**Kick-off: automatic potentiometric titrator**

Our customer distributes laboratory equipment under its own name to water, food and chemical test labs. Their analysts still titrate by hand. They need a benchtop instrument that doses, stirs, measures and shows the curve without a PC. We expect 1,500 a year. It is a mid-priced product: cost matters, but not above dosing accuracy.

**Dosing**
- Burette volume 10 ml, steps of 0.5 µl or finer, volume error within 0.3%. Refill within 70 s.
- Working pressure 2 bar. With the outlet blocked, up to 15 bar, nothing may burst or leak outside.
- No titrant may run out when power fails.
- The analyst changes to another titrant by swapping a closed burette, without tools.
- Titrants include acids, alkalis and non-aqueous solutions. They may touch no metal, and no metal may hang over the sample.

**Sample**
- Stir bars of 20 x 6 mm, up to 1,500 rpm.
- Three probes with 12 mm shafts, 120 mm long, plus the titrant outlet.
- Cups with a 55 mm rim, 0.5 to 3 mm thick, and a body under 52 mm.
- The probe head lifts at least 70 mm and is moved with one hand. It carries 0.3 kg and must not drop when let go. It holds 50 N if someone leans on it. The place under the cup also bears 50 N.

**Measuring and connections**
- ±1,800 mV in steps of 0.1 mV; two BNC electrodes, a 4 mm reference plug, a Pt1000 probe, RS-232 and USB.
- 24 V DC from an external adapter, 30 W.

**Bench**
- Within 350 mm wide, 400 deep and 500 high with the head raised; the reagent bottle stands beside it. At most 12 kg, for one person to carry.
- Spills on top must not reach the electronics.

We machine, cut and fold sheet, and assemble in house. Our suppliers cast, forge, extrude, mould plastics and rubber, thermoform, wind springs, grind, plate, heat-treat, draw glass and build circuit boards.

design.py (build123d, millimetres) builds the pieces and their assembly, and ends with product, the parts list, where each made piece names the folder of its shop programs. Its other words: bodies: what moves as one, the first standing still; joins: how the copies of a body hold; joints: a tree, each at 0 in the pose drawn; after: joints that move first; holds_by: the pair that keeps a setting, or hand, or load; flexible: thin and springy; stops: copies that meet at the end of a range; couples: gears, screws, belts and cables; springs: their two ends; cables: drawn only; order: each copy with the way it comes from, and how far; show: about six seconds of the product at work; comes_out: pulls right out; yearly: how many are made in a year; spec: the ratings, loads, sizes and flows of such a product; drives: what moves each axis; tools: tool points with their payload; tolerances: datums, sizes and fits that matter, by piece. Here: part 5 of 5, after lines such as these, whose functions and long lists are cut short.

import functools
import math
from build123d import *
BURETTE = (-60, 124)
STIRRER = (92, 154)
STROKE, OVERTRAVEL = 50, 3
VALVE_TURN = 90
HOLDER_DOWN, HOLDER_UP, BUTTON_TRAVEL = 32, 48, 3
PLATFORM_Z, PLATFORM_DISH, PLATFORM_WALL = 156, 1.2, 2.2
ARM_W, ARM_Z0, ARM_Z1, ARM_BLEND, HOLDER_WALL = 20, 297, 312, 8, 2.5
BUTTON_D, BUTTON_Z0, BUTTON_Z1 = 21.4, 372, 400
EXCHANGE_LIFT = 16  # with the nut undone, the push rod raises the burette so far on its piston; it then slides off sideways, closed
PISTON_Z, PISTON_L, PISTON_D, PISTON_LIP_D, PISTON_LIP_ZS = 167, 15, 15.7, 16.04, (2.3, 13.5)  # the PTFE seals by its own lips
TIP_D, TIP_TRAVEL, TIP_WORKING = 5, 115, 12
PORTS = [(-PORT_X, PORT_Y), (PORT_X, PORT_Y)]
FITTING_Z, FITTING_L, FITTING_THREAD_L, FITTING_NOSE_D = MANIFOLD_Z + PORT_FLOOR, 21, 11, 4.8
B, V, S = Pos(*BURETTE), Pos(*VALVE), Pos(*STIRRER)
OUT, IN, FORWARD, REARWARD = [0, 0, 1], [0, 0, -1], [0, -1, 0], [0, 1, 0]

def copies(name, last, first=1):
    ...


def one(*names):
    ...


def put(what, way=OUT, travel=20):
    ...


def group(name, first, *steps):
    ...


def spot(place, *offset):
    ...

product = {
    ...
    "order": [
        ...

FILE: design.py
        group("knob", "Knob insert", put("Post knob")),
        group("deck", "Deck", put("Platform seal", IN)),
        {"put": one("Lower shell")}, put("@chassis", OUT, 140), put(copies("Chassis bolt", 4), IN), put(copies("Foot", 4), IN), put(copies("Foot screw", 4), IN),
        put("Stirrer column", OUT, 150), put("@stirrer", OUT, 140), put(copies("Column screw", 3), IN), put("Platform"),
        put("@screen", OUT, 70), put(copies("Cover screw", 2), IN, 110), put("@deck", OUT, 75), put(copies("Cover screw", 6, 3), IN, 140), put("Coupling sleeve", OUT, 50),
        {"put": ["@burette"], "path": [[0, 0, EXCHANGE_LIFT], [60, 0, 0]]},  # it is slid into the T-slot of the raised push rod, which then lowers it onto the mount
        put("@post", OUT, 70), put("Foot nut"), put("@knob"), put("Tip stopper", OUT, 30), put("Dosing tip", OUT, 145),
    ],
    "show": [
        {"move": {"button": -BUTTON_TRAVEL, "tip": TIP_WORKING}, "seconds": 0.4}, {"move": {"holder": -HOLDER_DOWN}, "seconds": 0.7}, {"move": {"button": 0, "valve": VALVE_TURN}, "seconds": 0.5},
        {"move": {"piston": STROKE, "stirrer": 1800}, "seconds": 2, "steady": True}, {"move": {"valve": 0}, "seconds": 0.5},
        {"move": {"piston": 0}, "seconds": 1.2, "steady": True}, {"move": {"holder": HOLDER_UP}, "seconds": 0.9},
    ],
    "spec": {
        "size": [None, None, BUTTON_Z1], "grams": 10000, "volts": 24, "watts": 30,
        "work": [{"drive": "piston", "by": "motor", "out": "piston", "travel": STROKE, "newtons": 170, "rated": 340}],
        "loads": [{"on": "Holder-1", "newtons": 50, "way": IN, "at": [*STIRRER, ARM_Z1]}, {"on": "Platform-1", "newtons": 50, "way": IN, "at": [*STIRRER, PLATFORM_Z]}, {"in": "Glass cylinder-1", "bar": 15}],
        "flows": [{"of": "water", "bar": 2, "in": [*BURETTE, PISTON_Z + PISTON_L + 20], "out": spot(B, *place, FITTING_Z + FITTING_L - 2), "open": {"valve": a}, "shut": {"valve": VALVE_TURN - a}, "bore": 1}
                  for place, a in zip(PORTS, (0, VALVE_TURN))],  # to the bottle, and to the tip
    },
}
